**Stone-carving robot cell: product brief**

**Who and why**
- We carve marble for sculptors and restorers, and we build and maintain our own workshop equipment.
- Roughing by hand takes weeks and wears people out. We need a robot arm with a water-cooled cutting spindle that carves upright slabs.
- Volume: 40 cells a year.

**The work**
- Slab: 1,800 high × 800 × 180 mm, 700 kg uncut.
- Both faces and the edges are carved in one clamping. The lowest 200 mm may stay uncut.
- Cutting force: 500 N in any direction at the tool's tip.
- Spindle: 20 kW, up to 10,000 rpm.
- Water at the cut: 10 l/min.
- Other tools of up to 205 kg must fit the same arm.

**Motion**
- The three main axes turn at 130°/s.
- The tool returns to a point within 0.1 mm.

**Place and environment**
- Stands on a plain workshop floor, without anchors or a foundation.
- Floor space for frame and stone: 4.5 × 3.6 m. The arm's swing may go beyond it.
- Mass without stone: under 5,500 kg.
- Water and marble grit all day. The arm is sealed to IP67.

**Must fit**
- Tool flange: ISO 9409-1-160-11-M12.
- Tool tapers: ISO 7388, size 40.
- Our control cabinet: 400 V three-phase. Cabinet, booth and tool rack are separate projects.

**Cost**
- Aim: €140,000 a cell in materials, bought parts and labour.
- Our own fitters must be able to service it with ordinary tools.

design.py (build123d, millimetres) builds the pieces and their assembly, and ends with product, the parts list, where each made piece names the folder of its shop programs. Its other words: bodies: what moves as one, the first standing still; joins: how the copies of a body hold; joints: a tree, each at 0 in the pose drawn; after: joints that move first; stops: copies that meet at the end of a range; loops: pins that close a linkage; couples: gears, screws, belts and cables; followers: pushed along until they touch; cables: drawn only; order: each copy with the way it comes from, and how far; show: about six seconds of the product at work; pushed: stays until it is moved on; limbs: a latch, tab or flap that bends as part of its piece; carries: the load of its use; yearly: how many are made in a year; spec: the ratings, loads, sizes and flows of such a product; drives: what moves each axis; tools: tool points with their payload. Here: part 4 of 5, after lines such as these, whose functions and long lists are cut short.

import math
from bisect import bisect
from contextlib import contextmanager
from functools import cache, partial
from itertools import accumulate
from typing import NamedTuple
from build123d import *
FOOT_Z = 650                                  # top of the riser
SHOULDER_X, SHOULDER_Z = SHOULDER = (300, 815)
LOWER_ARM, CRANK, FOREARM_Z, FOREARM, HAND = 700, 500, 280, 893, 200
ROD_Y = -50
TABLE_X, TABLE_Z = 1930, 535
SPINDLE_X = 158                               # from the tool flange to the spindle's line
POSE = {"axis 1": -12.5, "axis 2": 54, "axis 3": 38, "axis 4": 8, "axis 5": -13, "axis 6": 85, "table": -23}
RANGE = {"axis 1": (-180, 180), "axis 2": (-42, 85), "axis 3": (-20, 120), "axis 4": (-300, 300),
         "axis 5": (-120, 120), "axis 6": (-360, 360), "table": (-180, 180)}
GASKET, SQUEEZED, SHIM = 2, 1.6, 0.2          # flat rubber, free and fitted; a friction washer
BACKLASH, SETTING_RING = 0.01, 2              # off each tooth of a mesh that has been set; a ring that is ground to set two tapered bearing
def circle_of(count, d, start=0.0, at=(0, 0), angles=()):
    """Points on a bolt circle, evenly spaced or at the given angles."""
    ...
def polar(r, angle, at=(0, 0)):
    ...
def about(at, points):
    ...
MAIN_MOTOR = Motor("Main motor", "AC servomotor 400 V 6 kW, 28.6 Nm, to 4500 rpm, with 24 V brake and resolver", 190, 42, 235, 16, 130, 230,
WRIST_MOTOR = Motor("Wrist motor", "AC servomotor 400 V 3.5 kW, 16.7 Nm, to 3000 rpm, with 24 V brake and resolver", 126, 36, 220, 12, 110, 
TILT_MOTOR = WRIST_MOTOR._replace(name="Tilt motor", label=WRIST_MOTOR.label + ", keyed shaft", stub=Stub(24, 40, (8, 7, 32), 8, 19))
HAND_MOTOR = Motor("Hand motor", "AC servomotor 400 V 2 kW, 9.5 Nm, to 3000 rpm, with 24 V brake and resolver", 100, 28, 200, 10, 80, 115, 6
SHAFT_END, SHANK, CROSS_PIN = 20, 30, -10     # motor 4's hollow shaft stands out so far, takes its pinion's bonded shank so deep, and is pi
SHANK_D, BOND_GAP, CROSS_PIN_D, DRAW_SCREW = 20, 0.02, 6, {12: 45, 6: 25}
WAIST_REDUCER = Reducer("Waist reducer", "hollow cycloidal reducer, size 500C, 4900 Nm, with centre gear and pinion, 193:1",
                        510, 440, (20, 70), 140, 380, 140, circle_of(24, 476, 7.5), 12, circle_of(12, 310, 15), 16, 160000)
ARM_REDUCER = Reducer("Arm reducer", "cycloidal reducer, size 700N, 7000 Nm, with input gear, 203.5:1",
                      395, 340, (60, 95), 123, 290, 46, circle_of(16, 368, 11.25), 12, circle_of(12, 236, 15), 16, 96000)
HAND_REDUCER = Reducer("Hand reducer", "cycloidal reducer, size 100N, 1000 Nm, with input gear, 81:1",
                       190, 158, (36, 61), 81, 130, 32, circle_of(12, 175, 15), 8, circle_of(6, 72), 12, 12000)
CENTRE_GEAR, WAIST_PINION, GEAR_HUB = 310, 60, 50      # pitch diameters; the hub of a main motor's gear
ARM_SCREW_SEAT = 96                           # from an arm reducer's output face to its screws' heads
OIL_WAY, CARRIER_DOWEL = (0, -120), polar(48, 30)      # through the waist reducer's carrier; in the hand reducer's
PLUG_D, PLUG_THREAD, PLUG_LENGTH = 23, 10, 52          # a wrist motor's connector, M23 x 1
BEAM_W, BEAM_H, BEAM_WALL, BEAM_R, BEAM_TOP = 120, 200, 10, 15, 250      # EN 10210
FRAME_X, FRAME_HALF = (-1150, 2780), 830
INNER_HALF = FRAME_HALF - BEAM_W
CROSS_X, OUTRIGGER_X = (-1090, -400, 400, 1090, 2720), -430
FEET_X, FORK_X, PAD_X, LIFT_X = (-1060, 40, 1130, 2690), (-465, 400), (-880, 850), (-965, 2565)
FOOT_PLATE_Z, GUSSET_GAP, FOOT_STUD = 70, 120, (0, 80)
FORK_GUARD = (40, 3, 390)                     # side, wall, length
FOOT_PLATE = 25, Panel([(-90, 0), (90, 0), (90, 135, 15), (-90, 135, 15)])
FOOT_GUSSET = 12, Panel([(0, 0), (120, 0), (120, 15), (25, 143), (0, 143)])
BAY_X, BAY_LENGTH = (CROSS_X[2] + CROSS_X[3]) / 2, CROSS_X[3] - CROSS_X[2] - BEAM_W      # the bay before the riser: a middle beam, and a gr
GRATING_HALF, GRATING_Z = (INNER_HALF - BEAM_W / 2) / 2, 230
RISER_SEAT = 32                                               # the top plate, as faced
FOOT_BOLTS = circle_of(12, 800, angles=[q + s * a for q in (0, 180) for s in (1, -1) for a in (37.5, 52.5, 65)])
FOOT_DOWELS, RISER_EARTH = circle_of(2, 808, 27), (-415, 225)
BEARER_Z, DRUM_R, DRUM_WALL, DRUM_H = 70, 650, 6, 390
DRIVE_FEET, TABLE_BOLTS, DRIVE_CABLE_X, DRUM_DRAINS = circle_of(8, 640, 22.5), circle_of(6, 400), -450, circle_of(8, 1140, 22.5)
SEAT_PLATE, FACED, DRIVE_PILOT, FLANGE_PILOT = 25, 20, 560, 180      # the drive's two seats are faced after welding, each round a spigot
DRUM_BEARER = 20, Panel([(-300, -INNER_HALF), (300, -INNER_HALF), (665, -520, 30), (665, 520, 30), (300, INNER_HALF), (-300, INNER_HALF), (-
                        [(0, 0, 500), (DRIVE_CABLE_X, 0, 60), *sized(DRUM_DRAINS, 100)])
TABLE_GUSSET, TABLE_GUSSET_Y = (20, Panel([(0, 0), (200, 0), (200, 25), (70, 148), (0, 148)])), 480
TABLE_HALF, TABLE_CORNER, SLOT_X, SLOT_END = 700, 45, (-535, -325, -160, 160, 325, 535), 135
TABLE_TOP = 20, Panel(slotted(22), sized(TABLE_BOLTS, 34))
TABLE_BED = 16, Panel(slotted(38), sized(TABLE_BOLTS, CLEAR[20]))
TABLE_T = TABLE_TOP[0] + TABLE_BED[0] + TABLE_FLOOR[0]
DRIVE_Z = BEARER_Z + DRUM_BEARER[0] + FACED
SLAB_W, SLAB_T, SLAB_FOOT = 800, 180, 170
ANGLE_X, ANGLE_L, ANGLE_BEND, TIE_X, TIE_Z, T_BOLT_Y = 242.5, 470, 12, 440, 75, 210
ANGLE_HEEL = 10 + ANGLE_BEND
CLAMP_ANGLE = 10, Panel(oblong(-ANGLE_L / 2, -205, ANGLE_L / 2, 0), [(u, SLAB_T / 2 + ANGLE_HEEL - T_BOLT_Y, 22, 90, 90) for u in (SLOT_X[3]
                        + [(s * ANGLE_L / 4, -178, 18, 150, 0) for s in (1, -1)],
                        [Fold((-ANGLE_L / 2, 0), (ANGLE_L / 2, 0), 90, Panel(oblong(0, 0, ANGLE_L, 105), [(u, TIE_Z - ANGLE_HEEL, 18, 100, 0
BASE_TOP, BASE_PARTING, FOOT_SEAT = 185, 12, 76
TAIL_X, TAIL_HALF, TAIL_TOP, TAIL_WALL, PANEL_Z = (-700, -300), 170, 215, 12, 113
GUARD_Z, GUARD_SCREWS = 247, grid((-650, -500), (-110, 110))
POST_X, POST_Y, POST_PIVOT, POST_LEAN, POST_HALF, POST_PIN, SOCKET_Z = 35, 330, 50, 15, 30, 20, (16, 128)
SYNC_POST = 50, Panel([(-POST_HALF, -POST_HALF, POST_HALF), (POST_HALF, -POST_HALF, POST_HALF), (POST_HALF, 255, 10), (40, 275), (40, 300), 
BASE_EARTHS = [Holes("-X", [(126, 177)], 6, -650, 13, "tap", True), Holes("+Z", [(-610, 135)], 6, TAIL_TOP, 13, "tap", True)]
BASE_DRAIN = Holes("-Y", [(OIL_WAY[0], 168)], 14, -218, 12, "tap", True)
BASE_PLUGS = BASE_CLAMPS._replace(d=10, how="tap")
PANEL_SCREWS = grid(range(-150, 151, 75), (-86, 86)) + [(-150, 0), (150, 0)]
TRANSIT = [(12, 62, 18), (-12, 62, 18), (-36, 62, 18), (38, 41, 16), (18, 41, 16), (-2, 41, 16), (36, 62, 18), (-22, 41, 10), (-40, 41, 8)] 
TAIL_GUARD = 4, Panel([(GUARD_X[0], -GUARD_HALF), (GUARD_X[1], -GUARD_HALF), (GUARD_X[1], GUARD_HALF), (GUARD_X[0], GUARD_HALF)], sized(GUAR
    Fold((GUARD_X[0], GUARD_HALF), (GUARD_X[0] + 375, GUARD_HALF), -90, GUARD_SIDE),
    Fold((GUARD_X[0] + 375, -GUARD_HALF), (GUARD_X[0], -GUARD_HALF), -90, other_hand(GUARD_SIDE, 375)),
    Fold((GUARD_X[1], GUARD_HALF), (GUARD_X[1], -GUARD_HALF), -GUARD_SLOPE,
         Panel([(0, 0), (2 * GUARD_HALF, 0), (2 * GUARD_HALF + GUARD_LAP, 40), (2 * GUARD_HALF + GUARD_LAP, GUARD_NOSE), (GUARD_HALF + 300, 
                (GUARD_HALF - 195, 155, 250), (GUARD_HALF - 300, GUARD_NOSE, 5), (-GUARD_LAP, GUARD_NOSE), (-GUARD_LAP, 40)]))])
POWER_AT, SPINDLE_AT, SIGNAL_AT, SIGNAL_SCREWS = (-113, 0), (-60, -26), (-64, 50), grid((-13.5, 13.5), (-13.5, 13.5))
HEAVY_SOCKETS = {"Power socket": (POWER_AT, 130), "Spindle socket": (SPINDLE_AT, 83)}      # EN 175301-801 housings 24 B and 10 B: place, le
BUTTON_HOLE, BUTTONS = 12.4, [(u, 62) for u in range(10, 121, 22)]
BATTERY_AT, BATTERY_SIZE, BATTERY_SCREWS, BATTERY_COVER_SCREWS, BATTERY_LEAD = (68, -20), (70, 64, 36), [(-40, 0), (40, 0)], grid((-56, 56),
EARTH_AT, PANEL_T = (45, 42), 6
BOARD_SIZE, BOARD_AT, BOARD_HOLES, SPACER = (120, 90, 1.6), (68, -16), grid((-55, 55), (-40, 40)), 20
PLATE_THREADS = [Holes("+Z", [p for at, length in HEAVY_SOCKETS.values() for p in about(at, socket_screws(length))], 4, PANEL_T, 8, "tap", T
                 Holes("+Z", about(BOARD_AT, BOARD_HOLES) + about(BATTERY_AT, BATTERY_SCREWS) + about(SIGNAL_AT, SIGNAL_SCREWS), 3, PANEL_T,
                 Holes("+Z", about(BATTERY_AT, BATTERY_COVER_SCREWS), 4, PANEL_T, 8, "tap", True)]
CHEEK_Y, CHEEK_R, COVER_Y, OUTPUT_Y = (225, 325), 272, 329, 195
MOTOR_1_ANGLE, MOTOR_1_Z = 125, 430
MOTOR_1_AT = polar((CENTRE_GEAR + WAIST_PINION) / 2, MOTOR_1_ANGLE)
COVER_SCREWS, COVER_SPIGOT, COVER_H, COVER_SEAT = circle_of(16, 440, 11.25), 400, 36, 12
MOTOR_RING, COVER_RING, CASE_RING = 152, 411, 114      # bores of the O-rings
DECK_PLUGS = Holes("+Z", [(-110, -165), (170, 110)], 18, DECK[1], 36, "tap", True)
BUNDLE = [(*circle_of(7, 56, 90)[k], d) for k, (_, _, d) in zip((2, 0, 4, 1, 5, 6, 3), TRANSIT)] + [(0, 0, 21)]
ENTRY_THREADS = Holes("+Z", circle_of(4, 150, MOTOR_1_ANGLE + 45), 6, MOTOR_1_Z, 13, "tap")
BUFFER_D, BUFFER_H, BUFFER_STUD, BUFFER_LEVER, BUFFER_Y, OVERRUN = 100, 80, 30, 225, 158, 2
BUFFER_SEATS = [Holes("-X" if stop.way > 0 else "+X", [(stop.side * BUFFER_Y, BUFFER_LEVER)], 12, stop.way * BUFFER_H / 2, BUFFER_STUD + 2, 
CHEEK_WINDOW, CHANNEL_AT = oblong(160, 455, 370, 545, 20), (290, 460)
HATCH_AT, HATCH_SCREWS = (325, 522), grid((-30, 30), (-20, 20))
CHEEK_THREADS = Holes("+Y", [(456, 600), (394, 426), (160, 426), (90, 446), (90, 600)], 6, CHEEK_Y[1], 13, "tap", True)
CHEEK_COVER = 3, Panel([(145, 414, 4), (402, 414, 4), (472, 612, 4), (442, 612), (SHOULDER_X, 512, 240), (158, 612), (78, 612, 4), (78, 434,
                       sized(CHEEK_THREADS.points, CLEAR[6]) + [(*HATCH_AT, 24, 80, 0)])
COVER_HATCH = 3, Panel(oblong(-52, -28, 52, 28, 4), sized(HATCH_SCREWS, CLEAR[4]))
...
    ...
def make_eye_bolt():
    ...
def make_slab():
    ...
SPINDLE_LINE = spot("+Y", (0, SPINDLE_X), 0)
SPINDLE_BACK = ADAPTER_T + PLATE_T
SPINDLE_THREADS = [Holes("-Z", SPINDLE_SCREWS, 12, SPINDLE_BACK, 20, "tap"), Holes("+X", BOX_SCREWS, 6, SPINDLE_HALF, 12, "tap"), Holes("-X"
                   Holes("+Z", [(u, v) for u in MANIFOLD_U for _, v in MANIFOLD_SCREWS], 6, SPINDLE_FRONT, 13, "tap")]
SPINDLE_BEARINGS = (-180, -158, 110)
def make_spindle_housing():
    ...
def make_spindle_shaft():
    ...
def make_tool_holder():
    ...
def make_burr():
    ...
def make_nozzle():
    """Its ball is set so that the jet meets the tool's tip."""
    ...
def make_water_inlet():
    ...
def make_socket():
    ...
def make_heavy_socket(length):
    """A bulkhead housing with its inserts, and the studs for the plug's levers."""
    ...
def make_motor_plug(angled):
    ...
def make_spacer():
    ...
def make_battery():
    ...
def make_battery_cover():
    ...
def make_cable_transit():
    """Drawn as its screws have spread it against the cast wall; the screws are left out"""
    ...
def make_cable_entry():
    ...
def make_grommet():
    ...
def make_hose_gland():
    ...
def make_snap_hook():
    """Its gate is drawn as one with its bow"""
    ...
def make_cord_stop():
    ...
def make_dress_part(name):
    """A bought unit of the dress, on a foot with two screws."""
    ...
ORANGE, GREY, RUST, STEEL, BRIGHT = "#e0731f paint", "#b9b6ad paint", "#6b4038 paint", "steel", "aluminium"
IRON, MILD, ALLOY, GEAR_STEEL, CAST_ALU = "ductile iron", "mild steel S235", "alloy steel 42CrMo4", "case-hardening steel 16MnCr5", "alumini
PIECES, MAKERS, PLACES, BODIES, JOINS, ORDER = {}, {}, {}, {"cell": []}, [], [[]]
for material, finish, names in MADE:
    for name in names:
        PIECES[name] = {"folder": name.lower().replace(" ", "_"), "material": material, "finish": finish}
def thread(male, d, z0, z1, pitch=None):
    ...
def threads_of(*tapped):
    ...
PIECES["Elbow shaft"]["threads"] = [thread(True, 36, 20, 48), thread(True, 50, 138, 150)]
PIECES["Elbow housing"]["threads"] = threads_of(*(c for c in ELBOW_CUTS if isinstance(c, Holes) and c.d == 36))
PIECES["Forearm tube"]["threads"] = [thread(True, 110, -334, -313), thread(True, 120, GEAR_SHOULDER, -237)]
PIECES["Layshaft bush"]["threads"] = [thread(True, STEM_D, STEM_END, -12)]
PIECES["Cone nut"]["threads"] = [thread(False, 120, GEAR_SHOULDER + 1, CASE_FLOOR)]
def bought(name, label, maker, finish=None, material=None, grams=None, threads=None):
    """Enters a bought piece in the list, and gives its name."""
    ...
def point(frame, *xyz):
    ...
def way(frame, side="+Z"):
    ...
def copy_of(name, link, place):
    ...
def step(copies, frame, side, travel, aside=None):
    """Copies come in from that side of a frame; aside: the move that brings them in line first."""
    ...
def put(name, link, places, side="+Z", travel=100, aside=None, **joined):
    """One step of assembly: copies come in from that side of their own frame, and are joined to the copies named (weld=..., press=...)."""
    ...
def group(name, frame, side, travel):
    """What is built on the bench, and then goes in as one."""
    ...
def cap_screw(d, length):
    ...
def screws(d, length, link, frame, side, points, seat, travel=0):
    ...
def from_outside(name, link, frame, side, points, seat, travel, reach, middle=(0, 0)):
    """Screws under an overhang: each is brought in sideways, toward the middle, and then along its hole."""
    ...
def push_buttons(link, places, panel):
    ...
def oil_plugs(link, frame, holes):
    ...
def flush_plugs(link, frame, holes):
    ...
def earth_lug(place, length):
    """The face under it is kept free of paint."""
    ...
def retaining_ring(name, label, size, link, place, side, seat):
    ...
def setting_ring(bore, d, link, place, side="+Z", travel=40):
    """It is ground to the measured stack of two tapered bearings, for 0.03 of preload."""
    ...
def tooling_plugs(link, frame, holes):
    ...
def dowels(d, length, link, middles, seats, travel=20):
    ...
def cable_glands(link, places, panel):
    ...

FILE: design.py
BEARINGS = {"6024": ("sealed deep-groove ball", 120, 180, 28, 2100), "33210": ("tapered roller", 50, 90, 32, 880), "NNF5010": ("sealed double-row roller", 50, 80, 40, 760),
            "32932": ("tapered roller", 160, 220, 38, 4200), "32924": ("tapered roller", 120, 165, 29, 1800), "32005": ("tapered roller", 25, 47, 15, 110),
            "32916": ("tapered roller", 80, 110, 20, 560), "NNC4916": ("double-row cylindrical roller", 80, 110, 30, 880), "NUP2208": ("cylindrical roller", 40, 80, 23, 510)}


def bearing(number, place, seat, shaft, travel=0):
    """A bearing between a seat and a shaft, each given as (body, the copy that grips the ring). Its z points to the side from which it is fitted.
    Without a shaft, only a tapered bearing's cup is fitted; without a seat, only its cone, from the other side."""
    kind, d, outer, width, grams = BEARINGS[number]
    rings = []
    for which, (link, mate) in (pair for pair in (("outer", seat), ("inner", shaft)) if pair[1]):
        name = bought(f"Bearing {number} {which} ring", f"{kind} bearing {number}, {d} x {outer} x {width}", partial(make_bearing_ring, d, outer, width, "tapered" in kind, which == "inner"),
                      STEEL, "bearing steel 100Cr6", grams / 2)
        rings.append(copy_of(name, link, place))
        if mate:
            JOINS.append([rings[-1], mate, "press"])
    step(rings, place, "+Z" if seat else "-Z", travel or 2 * width + 30)      # a cup and a cone of one step are fitted one by one


def seal(d, outer, width, link, place, seat):
    """A lip seal for a hardened and ground shaft. Its z points away from the oil, from whose side it is pressed in."""
    put(bought(f"Shaft seal {d}x{outer}", f"radial shaft seal DIN 3760, {d} x {outer} x {width}", partial(make_seal, d, outer, width), "black rubber", "rubber FKM"), link, place, "-Z", 90, press=seat)


def cassette_seal(d, outer, width, place, seat, shaft, side="+Z"):
    """A seal that brings its own land, for a soft shaft or a wet, gritty place. Seat and shaft are given as for a bearing; its z points away from the oil."""
    label = f"cassette shaft seal {d} x {outer} x {width}: oil lip and two dirt lips on a hardened, ground stainless sleeve with flinger"
    halves = [bought(f"Shaft seal {d}x{outer}", label, partial(make_cassette_seal, d, outer, width), "black rubber", "rubber FKM"),
              bought(f"Seal sleeve {d}", label, partial(make_seal_sleeve, d, outer, width), "stainless steel", "stainless steel 420")]
    copies = [copy_of(name, link, place) for name, (link, _) in zip(halves, (seat, shaft))]
    JOINS.extend([copy, mate, "press"] for copy, (_, mate) in zip(copies, (seat, shaft)))
    step(copies, place, side, 70)


def o_ring(bore, link, face, side="+Z"):
    """An O-ring of 2.62 in its groove, 2 deep."""
    put(bought(f"O-ring {bore:.0f}", f"ORING {bore}x2.62", partial(make_o_ring, bore, 2.62), "black rubber", "rubber FKM"), link, face * Pos(0, 0, -1), side, 20)


def key(size, link, shaft):
    put(bought("Key {}x{}x{}".format(*size), "parallel key DIN 6885 A {} x {} x {}".format(*size), partial(make_key, size), STEEL, "steel C45"), link, shaft, "+X", size[1])


def motor(n, m, link, pinion, length, turn=0):
    """The servomotor of an axis: its pinion or gearbox is fitted at the bench, and the two go in and come out as one."""
    place, rotor = MOTORS[n], f"rotor {n}"
    shaft = place * Rot(0, 0, turn)
    parts = [("case", make_motor_case, link, 0, GREY if m in (WRIST_MOTOR, TILT_MOTOR) else "#d9b9a8 paint", "aluminium A380", 0.24), ("stator", make_motor_stator, link, 0, "copper", "electrical steel M270-35A", 0.38),
             ("bearing", make_motor_bearing, link, 6, STEEL, "bearing steel 100Cr6", 0.015), ("bearing", make_motor_bearing, link, motor_stations(m)[0], STEEL, "bearing steel 100Cr6", 0.015),
             ("brake", make_motor_brake, link, 0, "blackened steel", "steel C45", 0.12), ("resolver", make_motor_resolver, link, 0, "brass", "steel C45", 0.01),
             ("rotor", make_motor_rotor, rotor, 0, STEEL, "steel C45", 0.22)]
    with group(f"motor {n}", place, "+Z", 80 if n == 4 else 260):
        copies = [copy_of(bought(f"{m.name} {part}", m.label, partial(maker, m), finish, material, round(share * m.grams)), on, shaft if on == rotor else place * Pos(0, 0, z))
                  for part, maker, on, z, finish, material, share in parts]
        step(copies, place, "+Z", 100)
        if m is not MAIN_MOTOR:
            PIECES[f"{m.name} case"]["threads"] = [thread(True, PLUG_D, m.length, m.length + PLUG_THREAD, 1)]
            label = ("angled" if m is HAND_MOTOR else "straight") + " keyed hybrid plug M23, 630 V 20 A"
            put(bought(f"{m.name} plug", label, partial(make_motor_plug, m is HAND_MOTOR), "nickel", "zinc", threads=[thread(False, PLUG_D, 2, PLUG_THREAD, 1)]), link, place * Pos(0, 0, m.length), travel=15)
        if m.stub:
            PIECES[f"{m.name} rotor"]["threads"] = threads_of(centre_thread(m.stub))
            key(m.stub.key, rotor, shaft)
        if pinion and m.stub:
            put(pinion, rotor, shaft, "-Z", 50)
            screws(m.stub.screw, DRAW_SCREW[m.stub.screw], rotor, shaft, "-Z", [(0, 0)], m.stub.screw_seat, 90)
        elif pinion:
            gear = put(pinion, rotor, shaft, "-Z", 50, glue=copies[-1])      # pushed in by hand, with anaerobic retaining compound
            dowels(CROSS_PIN_D, m.shaft, rotor, [shaft * spot("+X", (0, CROSS_PIN), 0)], [copies[-1], gear], m.shaft + 2)
    screws(m.screw, length, link, place, "+Z", circle_of(4, m.circle, 45), m.flange)


def input_gear(r, part, m, hub, d, reach):
    """The gear that is sold with a reducer, bored and keywayed for its motor."""
    return bought(f"{r.name} {part}", r.label, partial(make_input_gear, m, hub, d, reach), STEEL, ALLOY)


def reducer(r, case, output, side, *gears):
    """A reducer; case and output: (body, place); gears: (part, maker, body, place)."""
    first, second = reducer_sizes(r)[2]
    parts = [("case", partial(make_reducer_case, r), *case, 0.28), ("carrier", partial(make_reducer_carrier, r), *output, 0.6), ("seal", partial(make_reducer_seal, r), *case, 0.002),
             *(("main bearing", partial(make_reducer_bearing, r), case[0], case[1] * Pos(0, 0, z), 0.05) for z in (first, second)), *((*gear, 0) for gear in gears)]
    copies = [copy_of(bought(f"{r.name} {part}", r.label, maker, {"case": ORANGE, "seal": "black rubber"}.get(part, STEEL), "rubber FKM" if part == "seal" else ALLOY, round(share * r.grams),
                             threads_of(*reducer_threads(r)) if part == "carrier" else None), link, place) for part, maker, link, place, share in parts]
    step(copies, case[1], side, 180)


def in_mesh(turn, line, driver, follower):
    """How far a gear is turned that meshes with a driver turned so, along that line of centres."""
    return line + 180 + (180 - (turn - line) * driver.teeth) / follower.teeth


# ---------------------------------------------------------------- the links' frames
BASE = Pos(0, 0, FOOT_Z)
POST = BASE * spot("-Y", (POST_X, POST_PIVOT), POST_Y) * Rot(0, 0, -POST_LEAN)
FRAME = BASE * Rot(0, 0, POSE["axis 1"])
ARM = FRAME * Pos(SHOULDER_X, 0, SHOULDER_Z) * Rot(0, POSE["axis 2"], 0)
FOLD = POSE["axis 3"] - POSE["axis 2"]
LEVER = ARM * Rot(0, FOLD, 0)
ROD = LEVER * Pos(-CRANK, ROD_Y, 0) * Rot(0, -FOLD, 0) * ALONG_Z.location
UPPER = ARM * Pos(0, 0, LOWER_ARM) * Rot(0, FOLD, 0)
WRIST = UPPER * Pos(FOREARM, 0, FOREARM_Z) * Rot(POSE["axis 4"], 0, 0)
TILT = WRIST * Rot(0, POSE["axis 5"], 0)
HEAD_AT = TILT * Pos(HAND, 0, 0) * Rot(POSE["axis 6"], 0, 0) * Plane.YZ.location
SPINDLE = HEAD_AT * SPINDLE_LINE
TABLE = Pos(TABLE_X, 0, TABLE_Z) * Rot(0, 0, POSE["table"])
TUBE = UPPER * spot("+X", TUBE_AT, 0) * Rot(0, 0, POSE["axis 4"])
LAY_TURN = in_mesh(POSE["axis 4"], LAYSHAFT_ANGLE, TUBE_GEAR, SECOND_PINION)
LAY = UPPER * spot("+X", LAYSHAFT_AT, 0) * Rot(0, 0, LAY_TURN)
IDLER_TURN = in_mesh(POSE["axis 5"], 180 + IDLER_LINE, TILT_GEAR, IDLER)
IDLE = WRIST * spot("+Y", IDLER_AT, 0) * Rot(0, 0, IDLER_TURN)
PINION = WRIST * spot("+Y", PINION_AT, 0) * Rot(0, 0, in_mesh(IDLER_TURN, 180 - PINION_LINE, IDLER, TILT_PINION))
NOSE = TILT * Rot(0, 90, 0)
COVERS = {2: FRAME * spot("+Y", SHOULDER, COVER_Y) * Rot(0, 0, 180), 3: FRAME * spot("-Y", SHOULDER, -COVER_Y)}
MOTORS = {1: FRAME * Pos(*MOTOR_1_AT, MOTOR_1_Z) * Rot(0, 0, MOTOR_1_ANGLE + 180), **{n: cover * Pos(0, 0, COVER_H) for n, cover in COVERS.items()},
          4: UPPER * spot("+X", MOTOR_4_AT, CASE_FRONT), 5: WRIST * spot("-X", (0, 0), GEARBOX_X - GEARBOX_FLANGE), 6: NOSE * Pos(0, 0, MOTOR_6_X) * Rot(180, 0, 0)}
PANEL = BASE * spot("-X", (0, PANEL_Z), TAIL_X[0] - SQUEEZED) * Rot(0, 0, 180)
APRON_AT = ARM * Pos(APRON_EDGE[0], 0, APRON_EDGE[1]) * Rot(0, APRON_SLOPE, 0) * Rot(0, 0, 90)
DRESS_AT = UPPER * Pos(0, 0, DRESS_Z + DRESS_PLATE[0])
HANGER = Plane(HOSE_RING, x_dir=Vector(RING_WAY).cross(Vector(REEL_MOUTH) - HOSE_RING).cross(Vector(RING_WAY)), z_dir=RING_WAY).location
HOOK = (HANGER * Pos(HOOK_ENDS[1], 0)).position
CORD_STOP = Plane(HOOK, z_dir=Vector(REEL_MOUTH) - HOOK).offset(STOP_BALL).location
HOSE_END = HEAD_AT * Pos(0, 0, SPINDLE_BACK) * HOSE_PANEL * Pos(*GLAND_AT) * Rot(180, 0, 0)


# ================================================================ order of assembly
def weld_floor_frame():
    middle, level = sum(FRAME_X) / 2, BEAM_TOP - BEAM_H / 2
    put("Side beam", "cell", [Pos(middle, s * (FRAME_HALF - BEAM_W / 2), level) for s in (-1, 1)])
    sides = ["Side beam-1", "Side beam-2"]
    put("Cross beam", "cell", [Pos(x, 0, level) * Rot(0, 0, 90) for x in CROSS_X], travel=250, weld=sides)
    outrigger = put("Cross beam", "cell", Pos(OUTRIGGER_X, FRAME_HALF + INNER_HALF, level) * Rot(0, 0, 90), travel=250, weld=sides[1])
    put("Beam cap", "cell", spot("+Y", (OUTRIGGER_X, level), FRAME_HALF + 2 * INNER_HALF), weld=outrigger)
    feet = []
    for s, beam in zip((-1, 1), sides):
        def outside(x, z):
            return Pos(x, s * FRAME_HALF, z) * Rot(0, 0, 90 - 90 * s)
        for side, x in zip(("-X", "+X"), FRAME_X):
            put("Beam cap", "cell", spot(side, (s * (FRAME_HALF - BEAM_W / 2), level), x), weld=beam)
        put("Beam pad", "cell", [outside(x, level) * Rot(-90, 0, 0) for x in PAD_X], weld=beam)
        put("Fork guard", "cell", [outside(x, 205) * Pos(0, FORK_GUARD[0] / 2, 0) for x in FORK_X[s > 0:]], "+Y", weld=beam)
        put("Lifting boss", "cell", [outside(x, BEAM_TOP) * Pos(0, -BEAM_W / 2, 0) for x in LIFT_X], weld=beam)
        for x in FEET_X:
            plate = put("Foot plate", "cell", outside(x, FOOT_PLATE_Z), "+Y", weld=beam)
            put("Foot gusset", "cell", [outside(x, FOOT_PLATE_Z + FOOT_PLATE[0]) * Plane.YZ.offset(u).location for u in (GUSSET_GAP / 2, -GUSSET_GAP / 2 - FOOT_GUSSET[0])], "+X", 150, weld=[beam, plate])
            feet.append(outside(x, 0) * Pos(*FOOT_STUD))
    bay = ["Cross beam-3", "Cross beam-4"]
    front = put("Middle beam", "cell", Pos(BAY_X, 0, level), travel=250, weld=bay)
    rear = put("Middle beam", "cell", Pos(-BAY_X, 0, level), travel=250, weld=["Cross beam-1", "Cross beam-2"])      # under the back of the riser's skirt
    put("Grating", "cell", [Pos(BAY_X, s * (INNER_HALF - GRATING_HALF), GRATING_Z) for s in (-1, 1)], weld=bay)
    bearer = put("Drum bearer", "cell", Pos(TABLE_X, 0, BEARER_Z), travel=250, weld=sides)
    for k, s in ((4, 1), (5, -1)):
        face = Pos(CROSS_X[k - 1] + s * BEAM_W / 2, 0, BEARER_Z + DRUM_BEARER[0]) * Rot(0, 0, 90 - 90 * s)
        put("Table gusset", "cell", [face * spot("-Y", (0, 0), y + TABLE_GUSSET[0] / 2) for y in (-TABLE_GUSSET_Y, TABLE_GUSSET_Y)], "+Y", 250, weld=[bearer, f"Cross beam-{k}"])
    put("Drive seat", "cell", Pos(TABLE_X, 0, DRIVE_Z - FACED), travel=250, weld=bearer)
    put("Table drum", "cell", Pos(TABLE_X, 0, BEARER_Z + DRUM_BEARER[0]), travel=250, weld=bearer)
    shell = put("Riser shell", "cell", Pos(0, 0, FOOT_Z - RISER_SEAT) * Rot(180, 0, 0), "-Z", weld=["Cross beam-2", "Cross beam-3", front, rear])
    put("Riser top", "cell", Pos(0, 0, FOOT_Z - RISER_SEAT), weld=shell)
    put(bought("Levelling foot", "levelling foot M24, pad 150", make_levelling_foot, "blackened steel", MILD, threads=[thread(True, 24, 30, 125)]), "cell", feet, "-Z", 70)
    put(bought("Nut M24", "ISO4032 M24", partial(make_nut, 24, 36, 21.5)), "cell", [foot * Pos(0, 0, FOOT_PLATE_Z + FOOT_PLATE[0]) for foot in feet], travel=50)
    put(bought("Eye bolt", "lifting eye bolt M24", make_eye_bolt, "zinc steel", "steel C45", threads=[thread(True, 24, 0, -36)]), "cell", Pos(LIFT_X[0], BEAM_W / 2 - FRAME_HALF, BEAM_TOP + 60))


def fit_waist():
    r = WAIST_REDUCER
    dowels(20, 40, "cell", [BASE * Pos(*p) for p in FOOT_DOWELS], "Riser top-1", 30)
    with group("waist", BASE, "+Z", 200):
        frame = put("Turning frame", "frame", FRAME)
        oil_plugs("frame", FRAME, DECK_PLUGS)
        reducer(r, ("frame", FRAME * Pos(0, 0, BASE_TOP)), ("cell", BASE * Pos(0, 0, BASE_TOP)), "-Z", ("centre gear", make_centre_gear, "centre gear", FRAME * Pos(0, 0, BASE_TOP)))
        screws(12, 70, "frame", FRAME, "-Z", r.case_holes, BASE_TOP + r.flange[0])
        with group("base", BASE, "-Z", 320):
            base = put("Base", "cell", BASE)
            put("Cable tube", "cell", BASE * Pos(0, 0, 155), glue=base)      # anaerobic retaining compound
            tooling_plugs("cell", BASE, BASE_PLUGS)
            flush_plugs("cell", BASE, BASE_DRAIN._replace(top=BASE_DRAIN.top + 2))
            put("Sync post", "stop post", POST * Pos(0, 0, -SYNC_POST[0] / 2), "+Y", 120)
            dowels(POST_PIN, 120, "cell", [BASE * spot("+Y", (POST_X, POST_PIVOT), POST_Y + 10)], base, 160)
        screws(16, 60, "cell", BASE, "-Z", r.out_holes, 150)
        cassette_seal(105, 130, 12, FRAME * Pos(0, 0, MOTOR_1_Z - 12), ("frame", frame), ("cell", "Cable tube-1"))
    from_outside(bought("Washer M24", "ISO7089 M24", partial(make_ring, 25, 44, 0, 4)), "cell", BASE, "+Z", FOOT_BOLTS, FOOT_SEAT, 30, 600)
    from_outside(bought("Foot bolt", "ISO4017 M24x110", make_foot_bolt, "blackened steel"), "cell", BASE, "+Z", FOOT_BOLTS, FOOT_SEAT + 4, 135, 600)
    o_ring(MOTOR_RING, "frame", MOTORS[1])
    motor(1, MAIN_MOTOR, "frame", input_gear(r, "pinion", MAIN_MOTOR, GEAR_HUB, WAIST_PINION - 0.6, 100), 30)
    put(bought("Cable entry", "split cable-entry flange with seal and eight strain-relief inserts", make_cable_entry, "black plastic", "PA6"), "frame", FRAME * Pos(0, 0, MOTOR_1_Z), travel=30)
    screws(6, 16, "frame", FRAME, "+Z", ENTRY_THREADS.points, MOTOR_1_Z + 6)


def fit_shoulder():
    r = ARM_REDUCER
    with group("lower arm", FRAME * Rot(0, 14, 0), "+Z", 650):
        put("Lower arm", "lower arm", ARM)
        with group("crank", LEVER, "-Y", 60):
            crank = put("Crank", "crank", LEVER)
            put(bought("V-ring", "V-ring axial seal 190 L", make_v_ring, "black rubber", "rubber NBR"), "crank", LEVER * spot("+Y", (0, 0), ARM_HUB_Y - V_RING[1]), travel=50, press=crank)
            bearing("6024", ARM * spot("+Y", (0, 0), ARM_HUB_Y), ("lower arm", None), ("crank", crank))
    buffer = bought("Stop buffer", "polyurethane stop buffer 100 x 80, 90 Shore A, on a steel plate, stud M12", make_buffer, "black rubber", "TPU", threads=[thread(True, 12, 0, -BUFFER_STUD)])
    for seat in BUFFER_SEATS:
        put(buffer, "frame", FRAME * mouths(seat)[0], travel=BUFFER_STUD + 2)
    for n, side, s, link, frame in ((2, "+Y", 1, "lower arm", ARM), (3, "-Y", -1, "crank", LEVER)):
        reducer(r, ("frame", FRAME * spot(side, SHOULDER, s * OUTPUT_Y)), (link, frame * spot(side, (0, 0), s * OUTPUT_Y)), "+Z")
        screws(12, 50, "frame", FRAME, side, about(SHOULDER, r.case_holes), s * (OUTPUT_Y + r.flange[1]))
        screws(16, 120, link, frame, side, r.out_holes, s * (OUTPUT_Y + ARM_SCREW_SEAT))
        o_ring(COVER_RING, "frame", COVERS[n])
        put("Shoulder cover", "frame", COVERS[n])
        screws(10, 30, "frame", COVERS[n], "+Z", COVER_SCREWS, COVER_SEAT)
        oil_plugs("frame", COVERS[n], PLUG_THREADS)
        o_ring(MOTOR_RING, "frame", MOTORS[n])
        motor(n, MAIN_MOTOR, "frame", input_gear(r, "input gear", MAIN_MOTOR, GEAR_HUB, r.bore - 1, 80), 30)
    outside = CHEEK_Y[1] + CHEEK_COVER[0]
    with group("cheek cover", FRAME, "+Y", 30):
        cover = put("Cheek cover", "frame", FRAME * spot("-Y", (0, 0), outside))
        put("Cover channel", "frame", FRAME * spot("+Y", CHANNEL_AT, outside), weld=cover)
    screws(6, 12, "frame", FRAME, "+Y", CHEEK_THREADS.points, outside)
    hatch = FRAME * spot("+Y", HATCH_AT, outside)
    put("Cover hatch", "frame", hatch, travel=20)
    screws(4, 6, "frame", hatch, "+Z", HATCH_SCREWS, COVER_HATCH[0])


def fit_bush(name, place):
    with group(name, place, "+Z", 130):
        bush = put("Layshaft bush", "upper arm", place)
        o_ring(55.25, "upper arm", place * Pos(0, 0, (BUSH_GROOVE.z0 + BUSH_GROOVE.z1) / 2 + 1), "-Z")
        bearing("32005", place * Pos(-BUSH_THROW, 0), ("upper arm", bush), None)

def fit_upper_arm():
    housing, tube, layshaft = ("upper arm", "Elbow housing-1"), ("forearm", "Forearm tube-1"), ("layshaft", "Layshaft-1")
    bushes = [UPPER * spot("-X", BUSH_AT, CASE_FLOOR + BUSH_SEAT) * Rot(0, 0, -BUSH_TURN), UPPER * spot("+X", BUSH_AT, COVER_CUP) * Rot(0, 0, BUSH_TURN)]
    with group("upper arm", UPPER, "+Z", 300):
        put("Elbow housing", "upper arm", UPPER)
        oil_plugs("upper arm", UPPER, CASE_PLUGS)
        bearing("32932", TUBE * Pos(0, 0, 110), housing, tube)
        cassette_seal(180, 220, 15, TUBE * Pos(0, 0, NOSE_X - 17), housing, tube)
        put("Forearm tube", "forearm", TUBE, travel=560)
        setting_ring(120, 140, "forearm", TUBE * spot("-Z", (0, 0), CONE_SHOULDER), travel=170)
        bearing("32924", UPPER * spot("-X", TUBE_AT, CONE_SHOULDER - SETTING_RING), housing, tube)
        put("Cone nut", "forearm", TUBE, "-Z", 140)
        key(TUBE_KEY, "forearm", TUBE)
        fit_bush("front bush", bushes[0])
        with group("layshaft", LAY, "-Z", 160):
            put("Layshaft", "layshaft", LAY)
            key(LAY_KEY, "layshaft", LAY)
            put("First wheel", "layshaft", LAY * Pos(0, 0, CASE_FLOOR - 23), press=layshaft[1])
            bearing("32005", bushes[0] * Pos(-BUSH_THROW, 0), None, layshaft)
        put("Tube gear", "forearm", TUBE, "-Z", 140, press=tube[1])
        setting_ring(25, 35, "layshaft", LAY * Pos(0, 0, -320), "-Z")
        bearing("32005", bushes[1] * Pos(-BUSH_THROW, 0), None, layshaft)      # the tube gear can't pass this cone, so it slides on afterwards, heated to 120 C
        put(bought("Lock nut KM22", "lock nut KM22, M110 x 2", partial(make_lock_nut, 110, 145, 19), STEEL, "steel C45", threads=[thread(False, 110, 0, 19)]), "forearm", TUBE * spot("-Z", (0, 0), TUBE_GEAR.z0))
        dowels(8, 20, "upper arm", [UPPER * spot("-X", p, CASE_RIM) for p in CASE_DOWELS], housing[1])
        with group("gear cover", UPPER, "-X", 100):
            cover = put("Gear cover", "upper arm", UPPER)
            fit_bush("rear bush", bushes[1])
            cassette_seal(100, 125, 12, TUBE * spot("-Z", (0, 0), -346), ("upper arm", cover), tube, "-Z")
        screws(8, 50, "upper arm", UPPER, "-X", CASE_SCREWS, GEAR_COVER_SEAT)
        for bush in bushes:
            wall = bush * spot("-Z", (0, 0), -BUSH_FLOOR - BUSH_WALL)
            put(bought("Washer M12", "small washer ISO 7092, 13 x 20 x 2", partial(make_ring, 13, 20, 0, 2), "zinc steel", MILD), "upper arm", wall, travel=30)
            put(bought("Nut M12", "ISO4032 M12", partial(make_nut, STEM_D, 18, 10.8)), "upper arm", wall * Pos(0, 0, 2), travel=30)
        o_ring(CASE_RING, "upper arm", MOTORS[4])
        motor(4, WRIST_MOTOR, "upper arm", "Motor pinion", 25, in_mesh(LAY_TURN, 0, FIRST_WHEEL, MOTOR_PINION))
    nut = bought("Lock nut KM10", "lock nut KM10, M50 x 1.5", partial(make_lock_nut, 50, 70, 11), STEEL, "steel C45", threads=[thread(False, 50, 0, 11)])
    for side in ("+Y", "-Y"):
        ear = UPPER * spot(side, (0, 0), 0)
        shaft = put("Elbow shaft", "upper arm", ear, travel=150)
        cassette_seal(60, 80, 12, ear * spot("-Z", (0, 0), 104), ("lower arm", "Lower arm-1"), ("upper arm", shaft), "-Z")
        bearing("33210", ear * Pos(0, 0, 105), ("lower arm", "Lower arm-1"), ("upper arm", shaft))
        put(nut, "upper arm", ear * Pos(0, 0, 137), travel=30)
        put("Elbow cap", "lower arm", ear * Pos(0, 0, EAR_Y[1]), travel=30, press="Lower arm-1")


def fit_rod():
    ends = [("crank", LEVER), ("upper arm", UPPER)]
    with group("rod", LEVER, "-X", 200):
        rod = put("Parallel rod", "rod", ROD)
        for k, (at, side, s) in enumerate(ROD_EYES):
            bearing("NNF5010", ROD * spot(side, at, -s * 20), ("rod", rod), (ends[k][0], f"Rod pin-{k + 1}"))
    for link, frame in ends:
        eye = frame * spot("+Y", (-CRANK, 0), ROD_Y - FORK_HALF)
        put("Rod pin", link, eye, "-Z", 130)
        put("Pin sleeve", link, eye, travel=50)
        screws(12, 35, link, eye, "+Z", [(0, 0)], 137)


def fit_wrist():
    housing = ("forearm", "Wrist housing-1")
    bevel, r = "right-angle hypoid and planetary gearbox, size 140, 28:1, 450 Nm rated, 850 Nm peak, 3 arcmin, keyed clamping hub, hollow output with coupling teeth 22 x 1.5", HAND_REDUCER
    with group("wrist", WRIST, "+X", 280):
        put("Wrist housing", "forearm", WRIST)
        for holes in WRIST_PLUGS:
            tooling_plugs("forearm", WRIST, holes)
        with group("tilt drive", MOTORS[5], "+Z", 320):
            step([copy_of(bought("Bevel gearbox case", bevel, make_bevel_case, GREY, IRON, 10500, threads_of(BEVEL_THREADS)), "forearm", MOTORS[5]),
                  copy_of(bought("Bevel gearbox output", bevel, make_bevel_output, STEEL, ALLOY, 2700), "tilt pinion", PINION),
                  copy_of(bought("Bevel gearbox input", bevel, make_bevel_input, STEEL, ALLOY, 2800, threads_of(HUB_THREAD)), "rotor 5", MOTORS[5])], MOTORS[5], "+Z", 100)
            motor(5, TILT_MOTOR, "forearm", None, 25)
            screws(6, 20, "rotor 5", MOTORS[5], "+Y", [HUB_SCREW], HUB_SCREW_SEAT, 90)
            JOINS.append(["Bevel gearbox input-1", "Tilt motor rotor-1", "clamp"])
        screws(8, 30, "forearm", MOTORS[5], "+Z", GEARBOX_SCREWS, 0)
        with group("tilt housing", WRIST, "+X", 340):
            put("Tilt housing", "tilt", NOSE)
            for holes in TILT_PLUGS:
                flush_plugs("tilt", NOSE, holes)
            carrier = HEAD_AT * spot("-Z", (0, 0), -FLANGE_T)
            reducer(r, ("tilt", NOSE * spot("-Z", (0, 0), CARRIER_X)), ("head", carrier), "-Z")
            screws(8, 40, "tilt", NOSE, "+Z", r.case_holes, CARRIER_X - r.flange[0])
            motor(6, HAND_MOTOR, "tilt", input_gear(r, "input gear", HAND_MOTOR, r.bore - 1, r.bore - 1, 59), 20)
            put("Hood gasket", "tilt", NOSE * Pos(0, 0, TILT_X[0] - GASKET), "-Z", 130)
            put("Motor hood", "tilt", NOSE * Pos(0, 0, TILT_X[0] - SQUEEZED - HOOD_PATH[-1][1]), "-Z", 130)
            screws(6, 12, "tilt", NOSE, "-Z", HOOD_SCREWS, TILT_X[0] - SQUEEZED - HOOD_WALL)
            dowels(10, 20, "head", [carrier * spot("-Z", CARRIER_DOWEL, 0)], "Hand reducer carrier-1")
            put("Tool flange", "head", HEAD_AT * Pos(0, 0, -FLANGE_T))
            screws(12, 35, "head", HEAD_AT, "+Z", r.out_holes, FLANGE_SEAT - FLANGE_T)
        washer = bought("Friction washer", "diamond-coated friction washer 32 x 80 x 0.2", make_friction_washer, STEEL, "spring steel")
        for side, name, d, length, seat in (("+Y", "Tilt gear", 12, 80, 159), ("-Y", "Trunnion", 10, 60, 137)):
            cheek = TILT * spot(side, (0, 0), 0)
            cassette_seal(80, 100, 12, cheek * spot("-Z", (0, 0), WRIST_GAP + 12), housing, ("tilt", name + "-1"), "-Z")
            bearing("32916", cheek * Pos(0, 0, CUP_Y), housing, None)
            put(washer, "tilt", cheek * Pos(0, 0, TRUNNION_SEAT))
            with group(name.lower(), cheek, "+Z", 100):
                journal = put(name, "tilt", cheek)
                if name == "Trunnion":
                    setting_ring(80, 100, "tilt", cheek * Pos(0, 0, WRIST_FLOOR), "-Z", 70)
                bearing("32916", cheek * Pos(0, 0, CUP_Y), None, ("tilt", journal))
            screws(d, length, "tilt", cheek, "+Z", TRUNNION_SCREWS, seat)
        bore, stand = WRIST * spot("+Y", PINION_AT, 0), WRIST * spot("+Y", IDLER_AT, 0)
        seal(38, 62, 7, "forearm", bore * spot("-Z", (0, 0), PINION_SEAL_Y + 7), housing[1])
        with group("tilt pinion", PINION, "+Z", 190):
            pinion = put("Tilt pinion", "tilt pinion", PINION)
            bearing("NUP2208", PINION * spot("-Z", (0, 0), PINION_SEAT[1]), housing, ("tilt pinion", pinion), 160)
            retaining_ring("Circlip 40", "circlip DIN 471, 40 x 1.75", (PINION_GROOVE.floor, 46, PINION_SEAT[0] - 1.75, PINION_SEAT[0]), "tilt pinion", PINION, "-Z", pinion)
        put("Pinion retainer", "forearm", bore * Pos(0, 0, PINION_SEAT[1]), travel=50)
        screws(6, 16, "forearm", bore, "+Z", RETAINER_SCREWS, PINION_SEAT[1] + PINION_RETAINER[0])
        put(washer, "forearm", stand * Pos(0, 0, IDLER_Y - SHIM))
        with group("idler", IDLE, "+Z", 80):
            idler = put("Idler gear", "idler", IDLE)
            bearing("NNC4916", IDLE * Pos(0, 0, IDLER_Y), ("idler", idler), ("forearm", "Idler pin-1"))
            retaining_ring("Circlip 110", "bore circlip SB 110 x 2.5", (105, IDLER_GROOVE.floor, IDLER_GROOVE.z0, IDLER_GROOVE.z0 + 2.5), "idler", IDLE, "+Z", idler)
            put("Idler pin", "forearm", stand)
        screws(12, 45, "forearm", stand, "+Z", TRUNNION_SCREWS, IDLER_SCREW_SEAT)
        for side, name, points in (("+Y", "Wrist gear", GEAR_SIDE_SCREWS), ("-Y", "Wrist cable", CABLE_SIDE_SCREWS)):
            face = WRIST * spot(side, (0, 0), 0) * Pos(0, 0, WRIST_FACE)
            put(name + " gasket", "forearm", face, travel=40)
            put(name + " cover", "forearm", face * Pos(0, 0, SQUEEZED), travel=40)
            screws(6, 20, "forearm", face, "+Z", points, SQUEEZED + LID_SEAT)
        for holes in LID_PLUGS:
            flush_plugs("forearm", WRIST * spot("+Y", (0, 0), WRIST_FACE + SQUEEZED), holes)
    from_outside(cap_screw(12, 40), "forearm", TUBE, "-Z", WRIST_SCREWS, 381, 42, 120)


def fit_tail():
    inside = PANEL * Rot(180, 0, 0)
    for holes, turn in zip(BASE_EARTHS, (180, 90)):
        earth_lug(BASE * spot(holes.side, holes.points[0], holes.top) * Rot(0, 0, turn), 12)
    earth_lug(BASE * Pos(*RISER_EARTH) * Rot(0, 0, -90), 12)
    put(bought("Cable transit", "split expanding rubber cable transit 120 x 48, IP67, for nine cables", make_cable_transit, "black rubber", "rubber EPDM"), "cell", BASE, "-X", 45, press="Base-1")
    put("Plate gasket", "cell", PANEL * Pos(0, 0, -SQUEEZED))
    with group("connection plate", PANEL, "+Z", 100):
        put("Connection plate", "cell", PANEL)
        inserts = {"Power socket": "24 B, IP67: 9 contacts 690 V 40 A, 9 contacts 500 V 16 A, 3 contacts 16 A in a module of their own, earth",
                   "Spindle socket": "10 B, IP67: 3 contacts 1000 V 70 A, 12 contacts 10 A in a module of their own, earth"}
        for name, (at, length) in HEAVY_SOCKETS.items():
            put(bought(name, "keyed rectangular socket with flange seal, size " + inserts[name], partial(make_heavy_socket, length), GREY, "aluminium A380"), "cell", PANEL * Pos(*at, PANEL_T), travel=40)
        put(bought("Socket", "keyed circular signal socket with flange seal, size 18, IP67, 4 contacts and screen", make_socket, "zinc steel", "zinc"), "cell", PANEL * Pos(*SIGNAL_AT, PANEL_T), travel=40)
        screws(3, 8, "cell", PANEL, "+Z", about(SIGNAL_AT, SIGNAL_SCREWS), PANEL_T + 3)
        screws(4, 10, "cell", PANEL, "+Z", PLATE_THREADS[0].points, PANEL_T + 4)
        push_buttons("cell", [PANEL * Pos(*p, PANEL_T) for p in BUTTONS], PANEL_T)
        earth_lug(PANEL * spot("-Z", EARTH_AT, 0) * Rot(0, 0, -90), 8)
        battery = PANEL * Pos(*BATTERY_AT, PANEL_T)
        put(bought("Battery", "lithium battery pack 7.2 V 19 Ah, two primary D cells, in a case with fuse, blocking diode and keyed plug", make_battery, "blue plastic", "ABS", 240), "cell", battery, travel=30)
        screws(3, 8, "cell", battery, "+Z", BATTERY_SCREWS, 3)
        put(bought("Battery cover", "flanged cover with moulded-in seal, IP67, for a pack of two D cells", make_battery_cover, "black plastic", "PA6"), "cell", battery, travel=50)
        screws(4, 10, "cell", battery, "+Z", BATTERY_COVER_SCREWS, 4)
        spacer = bought("Spacer M3", "hexagon spacer M3 x 20, male and female", make_spacer, "brass", "brass C360", threads=[thread(True, 3, 0, -6), thread(False, 3, SPACER, SPACER - 8)])
        level = inside * Pos(BOARD_AT[0], -BOARD_AT[1])
        for board in ("Brake board", "Measurement board"):
            put(spacer, "cell", [level * Pos(*p) for p in BOARD_HOLES], travel=15)
            put(board, "cell", level * Pos(0, 0, SPACER), travel=30)
            level *= Pos(0, 0, SPACER + BOARD_SIZE[2])
        screws(3, 6, "cell", level, "+Z", BOARD_HOLES, 0)
    screws(6, 20, "cell", PANEL, "+Z", PANEL_SCREWS, PANEL_T)
    put("Tail guard", "cell", BASE * Pos(0, 0, GUARD_Z), travel=25, aside=(-900, 0, 0))
    screws(8, 16, "cell", BASE, "+Z", GUARD_SCREWS, GUARD_Z + TAIL_GUARD[0])


def fit_dress():
    hub = UPPER * spot("-X", TUBE_AT, HUB_END - SQUEEZED)
    put("Hub gasket", "upper arm", hub * Pos(0, 0, -SQUEEZED), travel=30)
    with group("hub lid", hub, "+Z", 30):
        put("Hub lid", "upper arm", hub)
        cable_glands("upper arm", [hub * Pos(*p) for p in HUB_GLANDS], HUB_LID[0])
    screws(6, 16, "upper arm", hub, "+Z", HUB_SCREWS, HUB_LID[0])
    lug = UPPER * spot("+X", (0, 0), BRACKET_LUG_X[1])
    put("Cable bracket", "upper arm", lug, "-X", 60)
    screws(10, 20, "upper arm", lug, "+Z", BRACKET_SCREWS, CABLE_BRACKET[0])
    cable_glands("upper arm", [lug * Pos(*p) for p in BULKHEAD], CABLE_BRACKET[0])
    put("Dress plate", "upper arm", UPPER * Pos(0, 0, DRESS_Z))
    screws(10, 25, "upper arm", DRESS_AT, "+Z", DRESS_SCREWS, 0)
    units = {"Valve block": ("block of three solenoid valves 24 V 2 W", BRIGHT, 700), "Junction box": ("junction box 190 x 200, IP67, with terminals", "#d5d7de plastic", 1600),
             "Regulator": ("pressure regulator with gauge, 10 bar", "#c4c6cc plastic", 400), "Hose clamp": ("clamp for conduit of 75", "black plastic", 200),
             "Hose reel": ("spring balancer reel, 3 to 5 kg", "#d5d7de plastic", 1500), "Flow meter": ("mechanical water flow meter, 2 to 20 l/min, on its bracket", "#d5d7de plastic", 700)}
    for name, (label, finish, grams) in units.items():
        put(bought(name, label, partial(make_dress_part, name), finish, "PA6-GF30", grams), "upper arm", [DRESS_AT * Pos(*p) for p in DRESS[name][0]])
    screws(6, 12, "upper arm", DRESS_AT, "+Z", DRESS_THREADS.points, 5)
    put(bought("Cord stop", "stop ball for a cord of 3", make_cord_stop, "#d5d7de plastic", "PA6"), "upper arm", UPPER * CORD_STOP, travel=30)
    put(bought("Snap hook", "snap hook 5 x 65", make_snap_hook, "zinc steel", MILD), "upper arm", UPPER * HANGER, travel=30)
    with group("apron", ARM, "+X", 330):
        put("Apron bracket", "lower arm", APRON_AT)
        put("Apron", "lower arm", APRON_AT * Pos(0, 0, APRON_BRACKET[0]), travel=40)
        put("Apron strip", "lower arm", APRON_AT * Pos(0, 0, APRON_BRACKET[0] + APRON[0]), travel=30)
        screws(6, 20, "lower arm", APRON_AT, "+Z", APRON_SCREWS, APRON_BRACKET[0] + APRON[0] + APRON_STRIP[0])
        put(bought("Nut M6", "ISO4032 M6", partial(make_nut, 6, 10, 5.2)), "lower arm", [APRON_AT * spot("-Z", p, 0) for p in APRON_SCREWS], travel=60)
    for side, y, s in (("-Y", APRON_PAD_Y[0], -1), ("+Y", APRON_PAD_Y[1], 1)):
        screws(8, 16, "lower arm", ARM, side, APRON_PADS, y + s * APRON_BRACKET[0])

def fit_spindle():
    dowels(12, 24, "head", [HEAD_AT * Pos(*TOOL_DOWEL)], "Tool flange-1")
    with group("adapter", HEAD_AT, "+Z", 40):
        plate = put("Adapter plate", "head", HEAD_AT)
        put("Centring ring", "head", HEAD_AT, "-Z", 20, press=plate)
    screws(12, 35, "head", HEAD_AT, "+Z", TOOL_SCREWS, 17)
    dowels(10, 20, "head", [HEAD_AT * Pos(*p, ADAPTER_T) for p in PLATE_DOWELS], plate)
    label = "liquid-cooled electrospindle motor 400 V 20 kW, 10000 rpm, ISO 40, pneumatic release"
    with group("spindle", HEAD_AT, "+Z", 60):
        step([copy_of(bought("Spindle housing", label, make_spindle_housing, BRIGHT, "aluminium 6061-T6", 24000, threads_of(*SPINDLE_THREADS)), "head", HEAD_AT),
              copy_of(bought("Spindle stator", label, partial(make_ring, 94, 156, -115, 90), "copper", "electrical steel M270-35A", 17000), "head", SPINDLE),
              *(copy_of(bought("Spindle bearing", label, partial(make_ring, 65, 100, 0, 21), STEEL, "bearing steel 100Cr6", 500), "head", SPINDLE * Pos(0, 0, z)) for z in SPINDLE_BEARINGS),
              copy_of(bought("Spindle shaft", label, make_spindle_shaft, STEEL, ALLOY, 13000), "spindle", SPINDLE)], HEAD_AT, "+Z", 50)
        dowels(10, 20, "head", [HEAD_AT * spot("-Z", p, SPINDLE_BACK) for p in SPINDLE_DOWELS], "Spindle housing-1")
        put("Spindle plate", "head", HEAD_AT * Pos(0, 0, ADAPTER_T), "-Z")
        screws(12, 30, "head", HEAD_AT, "-Z", SPINDLE_SCREWS, ADAPTER_T + 13)
    screws(12, 45, "head", HEAD_AT, "+Z", PLATE_SCREWS, SPINDLE_BACK)
    with group("spindle box", HEAD_AT, "+Z", 210):
        box = put("Spindle box", "head", HEAD_AT * Pos(0, 0, SPINDLE_FRONT))
        put("Box plate", "head", HEAD_AT * spot("+X", BOX_PLATE_AT, SPINDLE_HALF + SPINDLE_BOX[0]), travel=20, weld=box)
    for side, s in (("+X", 1), ("-X", -1)):
        screws(6, 12, "head", HEAD_AT, side, BOX_SCREWS, s * (SPINDLE_HALF + SPINDLE_BOX[0]))
    bars = [HEAD_AT * Pos(u, 0, SPINDLE_FRONT + SPINDLE_BOX[0]) for u in MANIFOLD_U]
    put("Water manifold", "head", bars, travel=30)
    for bar in bars:
        screws(6, 30, "head", bar, "+Z", MANIFOLD_SCREWS, 17)
    ports = [(u + w, SPINDLE_FRONT + SPINDLE_BOX[0] + z) for u in MANIFOLD_U for w, z in WATER_WAYS]
    put(bought("Water inlet", "push-in fitting M14 x 1.5", make_water_inlet, "blue plastic", "acetal (POM)", threads=[thread(True, 14, 0, -10)]), "head",
        [HEAD_AT * spot("+Y", p, MANIFOLD[1] / 2) for p in ports], travel=15)
    put(bought("Water nozzle", "swivelling coolant nozzle M14 x 1.5, bore 2", make_nozzle, "orange plastic", "acetal (POM)", threads=[thread(True, 14, 0, -10)]), "head",
        [HEAD_AT * spot("-Y", (u, z), -MANIFOLD[1] / 2) * Rot(0, 0, math.degrees(math.atan2(SPINDLE_X - z, -u))) for u, z in ports], travel=15)
    back = HEAD_AT * Pos(0, 0, SPINDLE_BACK)
    put("Hose bracket", "head", back, "+Y", 120)
    from_outside(cap_screw(8, 20), "head", back, "+Z", HOSE_BRACKET_SCREWS, HOSE_BRACKET[0], 28, 200, (0, HOSE_BRACKET_SCREWS[0][1]))
    push_buttons("head", [back * HOSE_PANEL * beyond_fold(BUTTON_FOLD, HOSE_BRACKET[0]) * spot("-Z", hole[:2], 0) for hole in BUTTON_FOLD.panel.holes], HOSE_BRACKET[0])
    put(bought("Hose gland", "flanged gland for conduit of 75", make_hose_gland, "black plastic", "PA6"), "head", HOSE_END, travel=20)
    screws(6, 12, "head", HOSE_END, "+Z", GLAND_SCREWS, 6)
    # The taper isn't pressed: the spindle's drawbar pulls it home, and air frees it
    put(bought("Tool holder", "tool holder ISO 40 with pull stud, G1/2", make_tool_holder, STEEL, ALLOY, threads=[thread(False, 21, HOLDER_END, HOLDER_END + 22, 1.814)]), "spindle", SPINDLE, "-Z", 110, press="Spindle shaft-1")
    put(bought("Diamond burr", "diamond ball-nose burr 20 mm, G1/2", make_burr, STEEL, ALLOY, threads=[thread(True, 21, HOLDER_END, HOLDER_END + 18, 1.814)]), "spindle", SPINDLE, "-Z", 30)


def fit_table():
    label, floor = "rotary table actuator, IP67: sealed slewing bearing, reducer 240:1, servomotor 400 V 3 kW with brake and resolver", Pos(TABLE_X, 0, DRIVE_Z)
    put(bought("Grommet", "cable grommet for a hole of 60", make_grommet, "black rubber", "rubber EPDM"), "cell", floor * Pos(DRIVE_CABLE_X, 0, -FACED), travel=30, press="Drum bearer-1")
    step([copy_of(bought("Table drive", label, make_table_drive, GREY, "cast iron", 260000), "cell", floor),
          copy_of(bought("Table drive flange", label, make_table_flange, STEEL, "steel C45", 140000, threads_of(DRIVE_THREADS)), "table", floor * Rot(0, 0, POSE["table"]))], floor, "+Z", 420)
    put(bought("Washer M16", "ISO7089 M16", partial(make_ring, 17, 30, 0, 3)), "cell", [floor * Pos(*p, 25) for p in DRIVE_FEET], travel=450)
    screws(16, 45, "cell", floor, "+Z", DRIVE_FEET, 28, 450)
    with group("table", TABLE, "+Z", 60):
        plate = put("Table floor", "table", TABLE * Pos(0, 0, -TABLE_T))
        put("Table hub", "table", TABLE * spot("-Z", (0, 0), -TABLE_T), weld=plate)
        bed = put("Table bed", "table", TABLE * Pos(0, 0, -TABLE_TOP[0] - TABLE_BED[0]), weld=plate)
        put("Table top", "table", TABLE * Pos(0, 0, -TABLE_TOP[0]), weld=bed)
    screws(20, 70, "table", TABLE, "+Z", TABLE_BOLTS, -TABLE_TOP[0], 100)
    t_nut = bought("T-nut", "T-slot nut DIN 508, 22 x M16", make_t_nut, "blackened steel", "steel C45", threads=threads_of(T_NUT_THREAD))
    washer, nut = bought("Washer 16", "heavy washer DIN 7349, 17 x 40 x 6", partial(make_ring, 17, 40, 0, 6), "zinc steel", MILD), bought("Nut M16", "ISO4032 M16", partial(make_nut, 16, 24, 14.8))
    put(bought("Marble slab", "marble slab 1800 x 800 x 180, part carved", make_slab, "#dddcd6 paint", "marble", 230000), "table", TABLE, "+Y", 800)
    PIECES["Marble slab"]["prop"] = True
    halves, bolts, thick = [TABLE, TABLE * Rot(0, 0, 180)], [(x, -T_BOLT_Y) for x in SLOT_X[1:5]], CLAMP_ANGLE[0]
    for half in halves:
        put(t_nut, "table", [half * Pos(*p, -TABLE_TOP[0]) for p in bolts], "-Y", 520)
        put("Clamp angle", "table", [half * Pos(x, -SLAB_T / 2 - ANGLE_HEEL, 0) for x in (-ANGLE_X, ANGLE_X)], "-Y")
        put(washer, "table", [half * Pos(*p, thick) for p in bolts], travel=20)
        screws(16, 45, "table", half, "+Z", bolts, thick + 6)
    ties = [(x, TIE_Z) for x in (-TIE_X, TIE_X)]
    put(bought("Tie rod", "ROD M16x360", partial(make_ring, 0, 16, -360, 0)), "table", [TABLE * spot("+Y", p, 180) for p in ties], travel=300)
    for half in halves:
        put(washer, "table", [half * spot("+Y", p, SLAB_T / 2 + thick) for p in ties])
        put(nut, "table", [half * spot("+Y", p, SLAB_T / 2 + thick + 6) for p in ties])


for stage in (weld_floor_frame, fit_waist, fit_shoulder, fit_upper_arm, fit_rod, fit_wrist, fit_tail, fit_dress, fit_spindle, fit_table):
    stage()


# ================================================================ motion and wiring
def hinge(name, on, moves, frame, side="+Z", **more):
    limits = {"range": [end - POSE[name] for end in RANGE[name]]} if name in RANGE else {}
    return {"name": name, "type": "hinge", "on": on, "moves": moves, "at": point(frame, 0, 0, 0), "axis": way(frame, side), **limits, **more}


def couple(follows, drive, ratio, *between, **more):
    return {"follows": follows, "drive": drive, "ratio": ratio, "between": list(between), **more}


def drive(joint, fixed, moving, rated, peak, speed, brake=True):
    return {"joint": joint, "by": [fixed, moving], "rated": rated, "peak": peak, "speed": speed, "brake": brake}


FRAMES = {"cell": BASE, "frame": FRAME, "lower arm": ARM, "upper arm": UPPER, "forearm": WRIST, "tilt": TILT, "head": HEAD_AT}


def cable(d, finish, *legs):
    """A cable through points; each leg is a body and points in its frame."""
    stops = [(link, point(FRAMES[link], *p)) for link, *points in legs for p in points]
    places = [Vector(p) for _, p in stops]
    runs = [(b - a).normalized() for a, b in zip(places, places[1:])]
    ways = [(runs[max(k - 1, 0)] + runs[min(k, len(runs) - 1)]).normalized() for k in range(len(stops))]
    return {"d": d, "finish": finish, "through": [[link, p, [round(v, 3) for v in w]] for (link, p), w in zip(stops, ways)]}


def from_tail(k, socket):
    """From a socket through the transit. Nothing grips a cable between there and the cable entry, so the twist spreads over that length, and a bow in the foot gives it slack."""
    (y, z, _), (u, v, _) = TRANSIT[k], BUNDLE[k]
    return [socket, (-560, socket[1] / 2 + y, z + 20), *((x, y, z) for x in (-460, -430, -375, -345)), (-230, y - 110, z - 4), (-70 + u, v - 70, 65 - u / 2), (u, v, 135)]


def harness(k, finish, start, *legs):
    """One of the bundle: from its start, up the tube of axis 1, through the cable entry, and on along the legs."""
    u, v, d = BUNDLE[k]
    return cable(d, finish, ("cell", *start, (u, v, 170)), ("frame", *((u, v, MOTOR_1_Z + z) for z in (-30, 8, 38, 55))), *legs)


def to_the_elbow(v, hole):
    """On from axis 1: in at the lower arm's back, out under the elbow, and round to a gland of the cable bracket."""
    y, z = BULKHEAD[hole]
    lane = [(x, LANE_Y + v, h) for x, h in ((-170, -160), (-240, 85), (-110, 200), (-30, 235))]
    return (("frame", (20, LANE_Y + v, 620)), ("lower arm", *lane, (70, 40 + v, 380), (68, v, 530), (109, v - 12, 610)),
            ("upper arm", (190, -140 + v, 5 + v), (90, y + 20, z - 70), (-120, y, z - 10), (-235, y, z), (-290, y, z)))


def forearm_coil(s):
    """In at the hub lid's upper (1) or lower (-1) gland, and two and a half loose turns inside the forearm tube, which open and close as axis 4 rolls."""
    turns = [(38 * k - 310, *polar(27 + 1.5 * k, 90 * (k + s))) for k in range(11)]
    gland = [(x, 0, s * HUB_GLAND) for x in (-510, -475, -425, -370)]
    return ("upper arm", *((x, y, z + FOREARM_Z) for x, y, z in gland + turns[:6])), ("forearm", *((x - FOREARM, y, z) for x, y, z in turns[6:]))


def to_motor_6(d, s):
    """One of motor 6's two leads: from the end of its cable, through an in-line plug, along the flats of motor 5 and its gearbox, in a slack turn under the cable cover, and through the trunnion."""
    plug = [(x, -55, 11 * s) for x in (-755, -705)]
    loop = [(x, -160 + 5 * s, z) for x, z in circle_of(4, 112, angles=(135, 60, -15, -90))]
    return [cable(18, "black plastic", ("forearm", *plug)),
            cable(d, SLEEVE, ("forearm", LEADS_PART, *plug, *((x, -69, 5 * s) for x in (-672, -640, -450, -400)), (-340, -76, 5 * s), (-265, -112, 5 * s),
                              (-200, -136, 5 * s), (-110, -152, 5 * s), *loop, (-32, -165, -22 + 5 * s), (-4, -148, 5 * s)),
                  ("tilt", (2, -80, 5 * s), (-25, -58, 5 * s), (-130, -57, 5 * s), (-160, -44, 5 * s), (-164, -26, 5 * s)))]


def move(seconds, axes, **more):
    return {"move": {**{f"axis {n}": turn for n, turn in enumerate(axes, 1)}, "apron": min(-axes[1], 40), **more}, "seconds": seconds}


CARVING = [(-0.2, -1.1, 1.7, -2.7, -9, 2.6), (-0.5, -7.8, -5.4, -5.2, -13.6, 12.4), (0.9, -10.9, -22.1, 5, -10, 6.2), (1.4, -26, -17.5, 3.5, -9.3, 7.9),
           (0.8, -24.7, -9.7, -1.4, -10.5, 8.9), (0.5, -21.3, -2.3, -3.6, -11.1, 8.2), (0.7, -16.7, 3.5, -0.9, -9.5, 1.3), (1.4, -8.9, 12, 4.4, -16.5, -10.1)]
BACKED_OFF, PARKED = (-22, -25, -5, 0, 0, 0), (-75, -45, -38, -8, 13, -85)
HOSE_CLAMP_AT = (*DRESS["Hose clamp"][0][0], DRESS_Z + 70)
HOSE_V, HOSE_W = GLAND_CENTRE.Y, GLAND_CENTRE.Z + SPINDLE_BACK
POWER, SPINDLE_SOCKET, SIGNAL_SOCKET = ((-684, -u, PANEL_Z + v) for u, v in (POWER_AT, SPINDLE_AT, SIGNAL_AT))
SIGNAL, BRAKE_PINS, EARTH_STUD = (-650, -68, 97), (*POWER[:2], PANEL_Z - 45), (-652, 126, 157)
MEDIA, MEDIA_END, LEADS_PART = [(-200, 1000, 12 - FOOT_Z), (-200, 700, 12 - FOOT_Z), (-170, 300, 40 - FOOT_Z), (-30, 50, -440), (0, 0, -200), (0, 0, 0)], (-600, -80, 550), (-785, -44, 0)
BUTTON_ENDS = [point(Pos(0, 0, SPINDLE_BACK) * HOSE_PANEL * beyond_fold(BUTTON_FOLD, HOSE_BRACKET[0]), u, v, 19) for u, v, _ in BUTTON_FOLD.panel.holes]
SLEEVE, HYBRID, BLUE, HOSE = "#b4b0ad rubber", "#c8683c rubber", "#3d64b0 plastic", "black rubber"

if __name__ == "__main__":
    side_beam = make_side_beam()
    cross_beam = make_cross_beam()
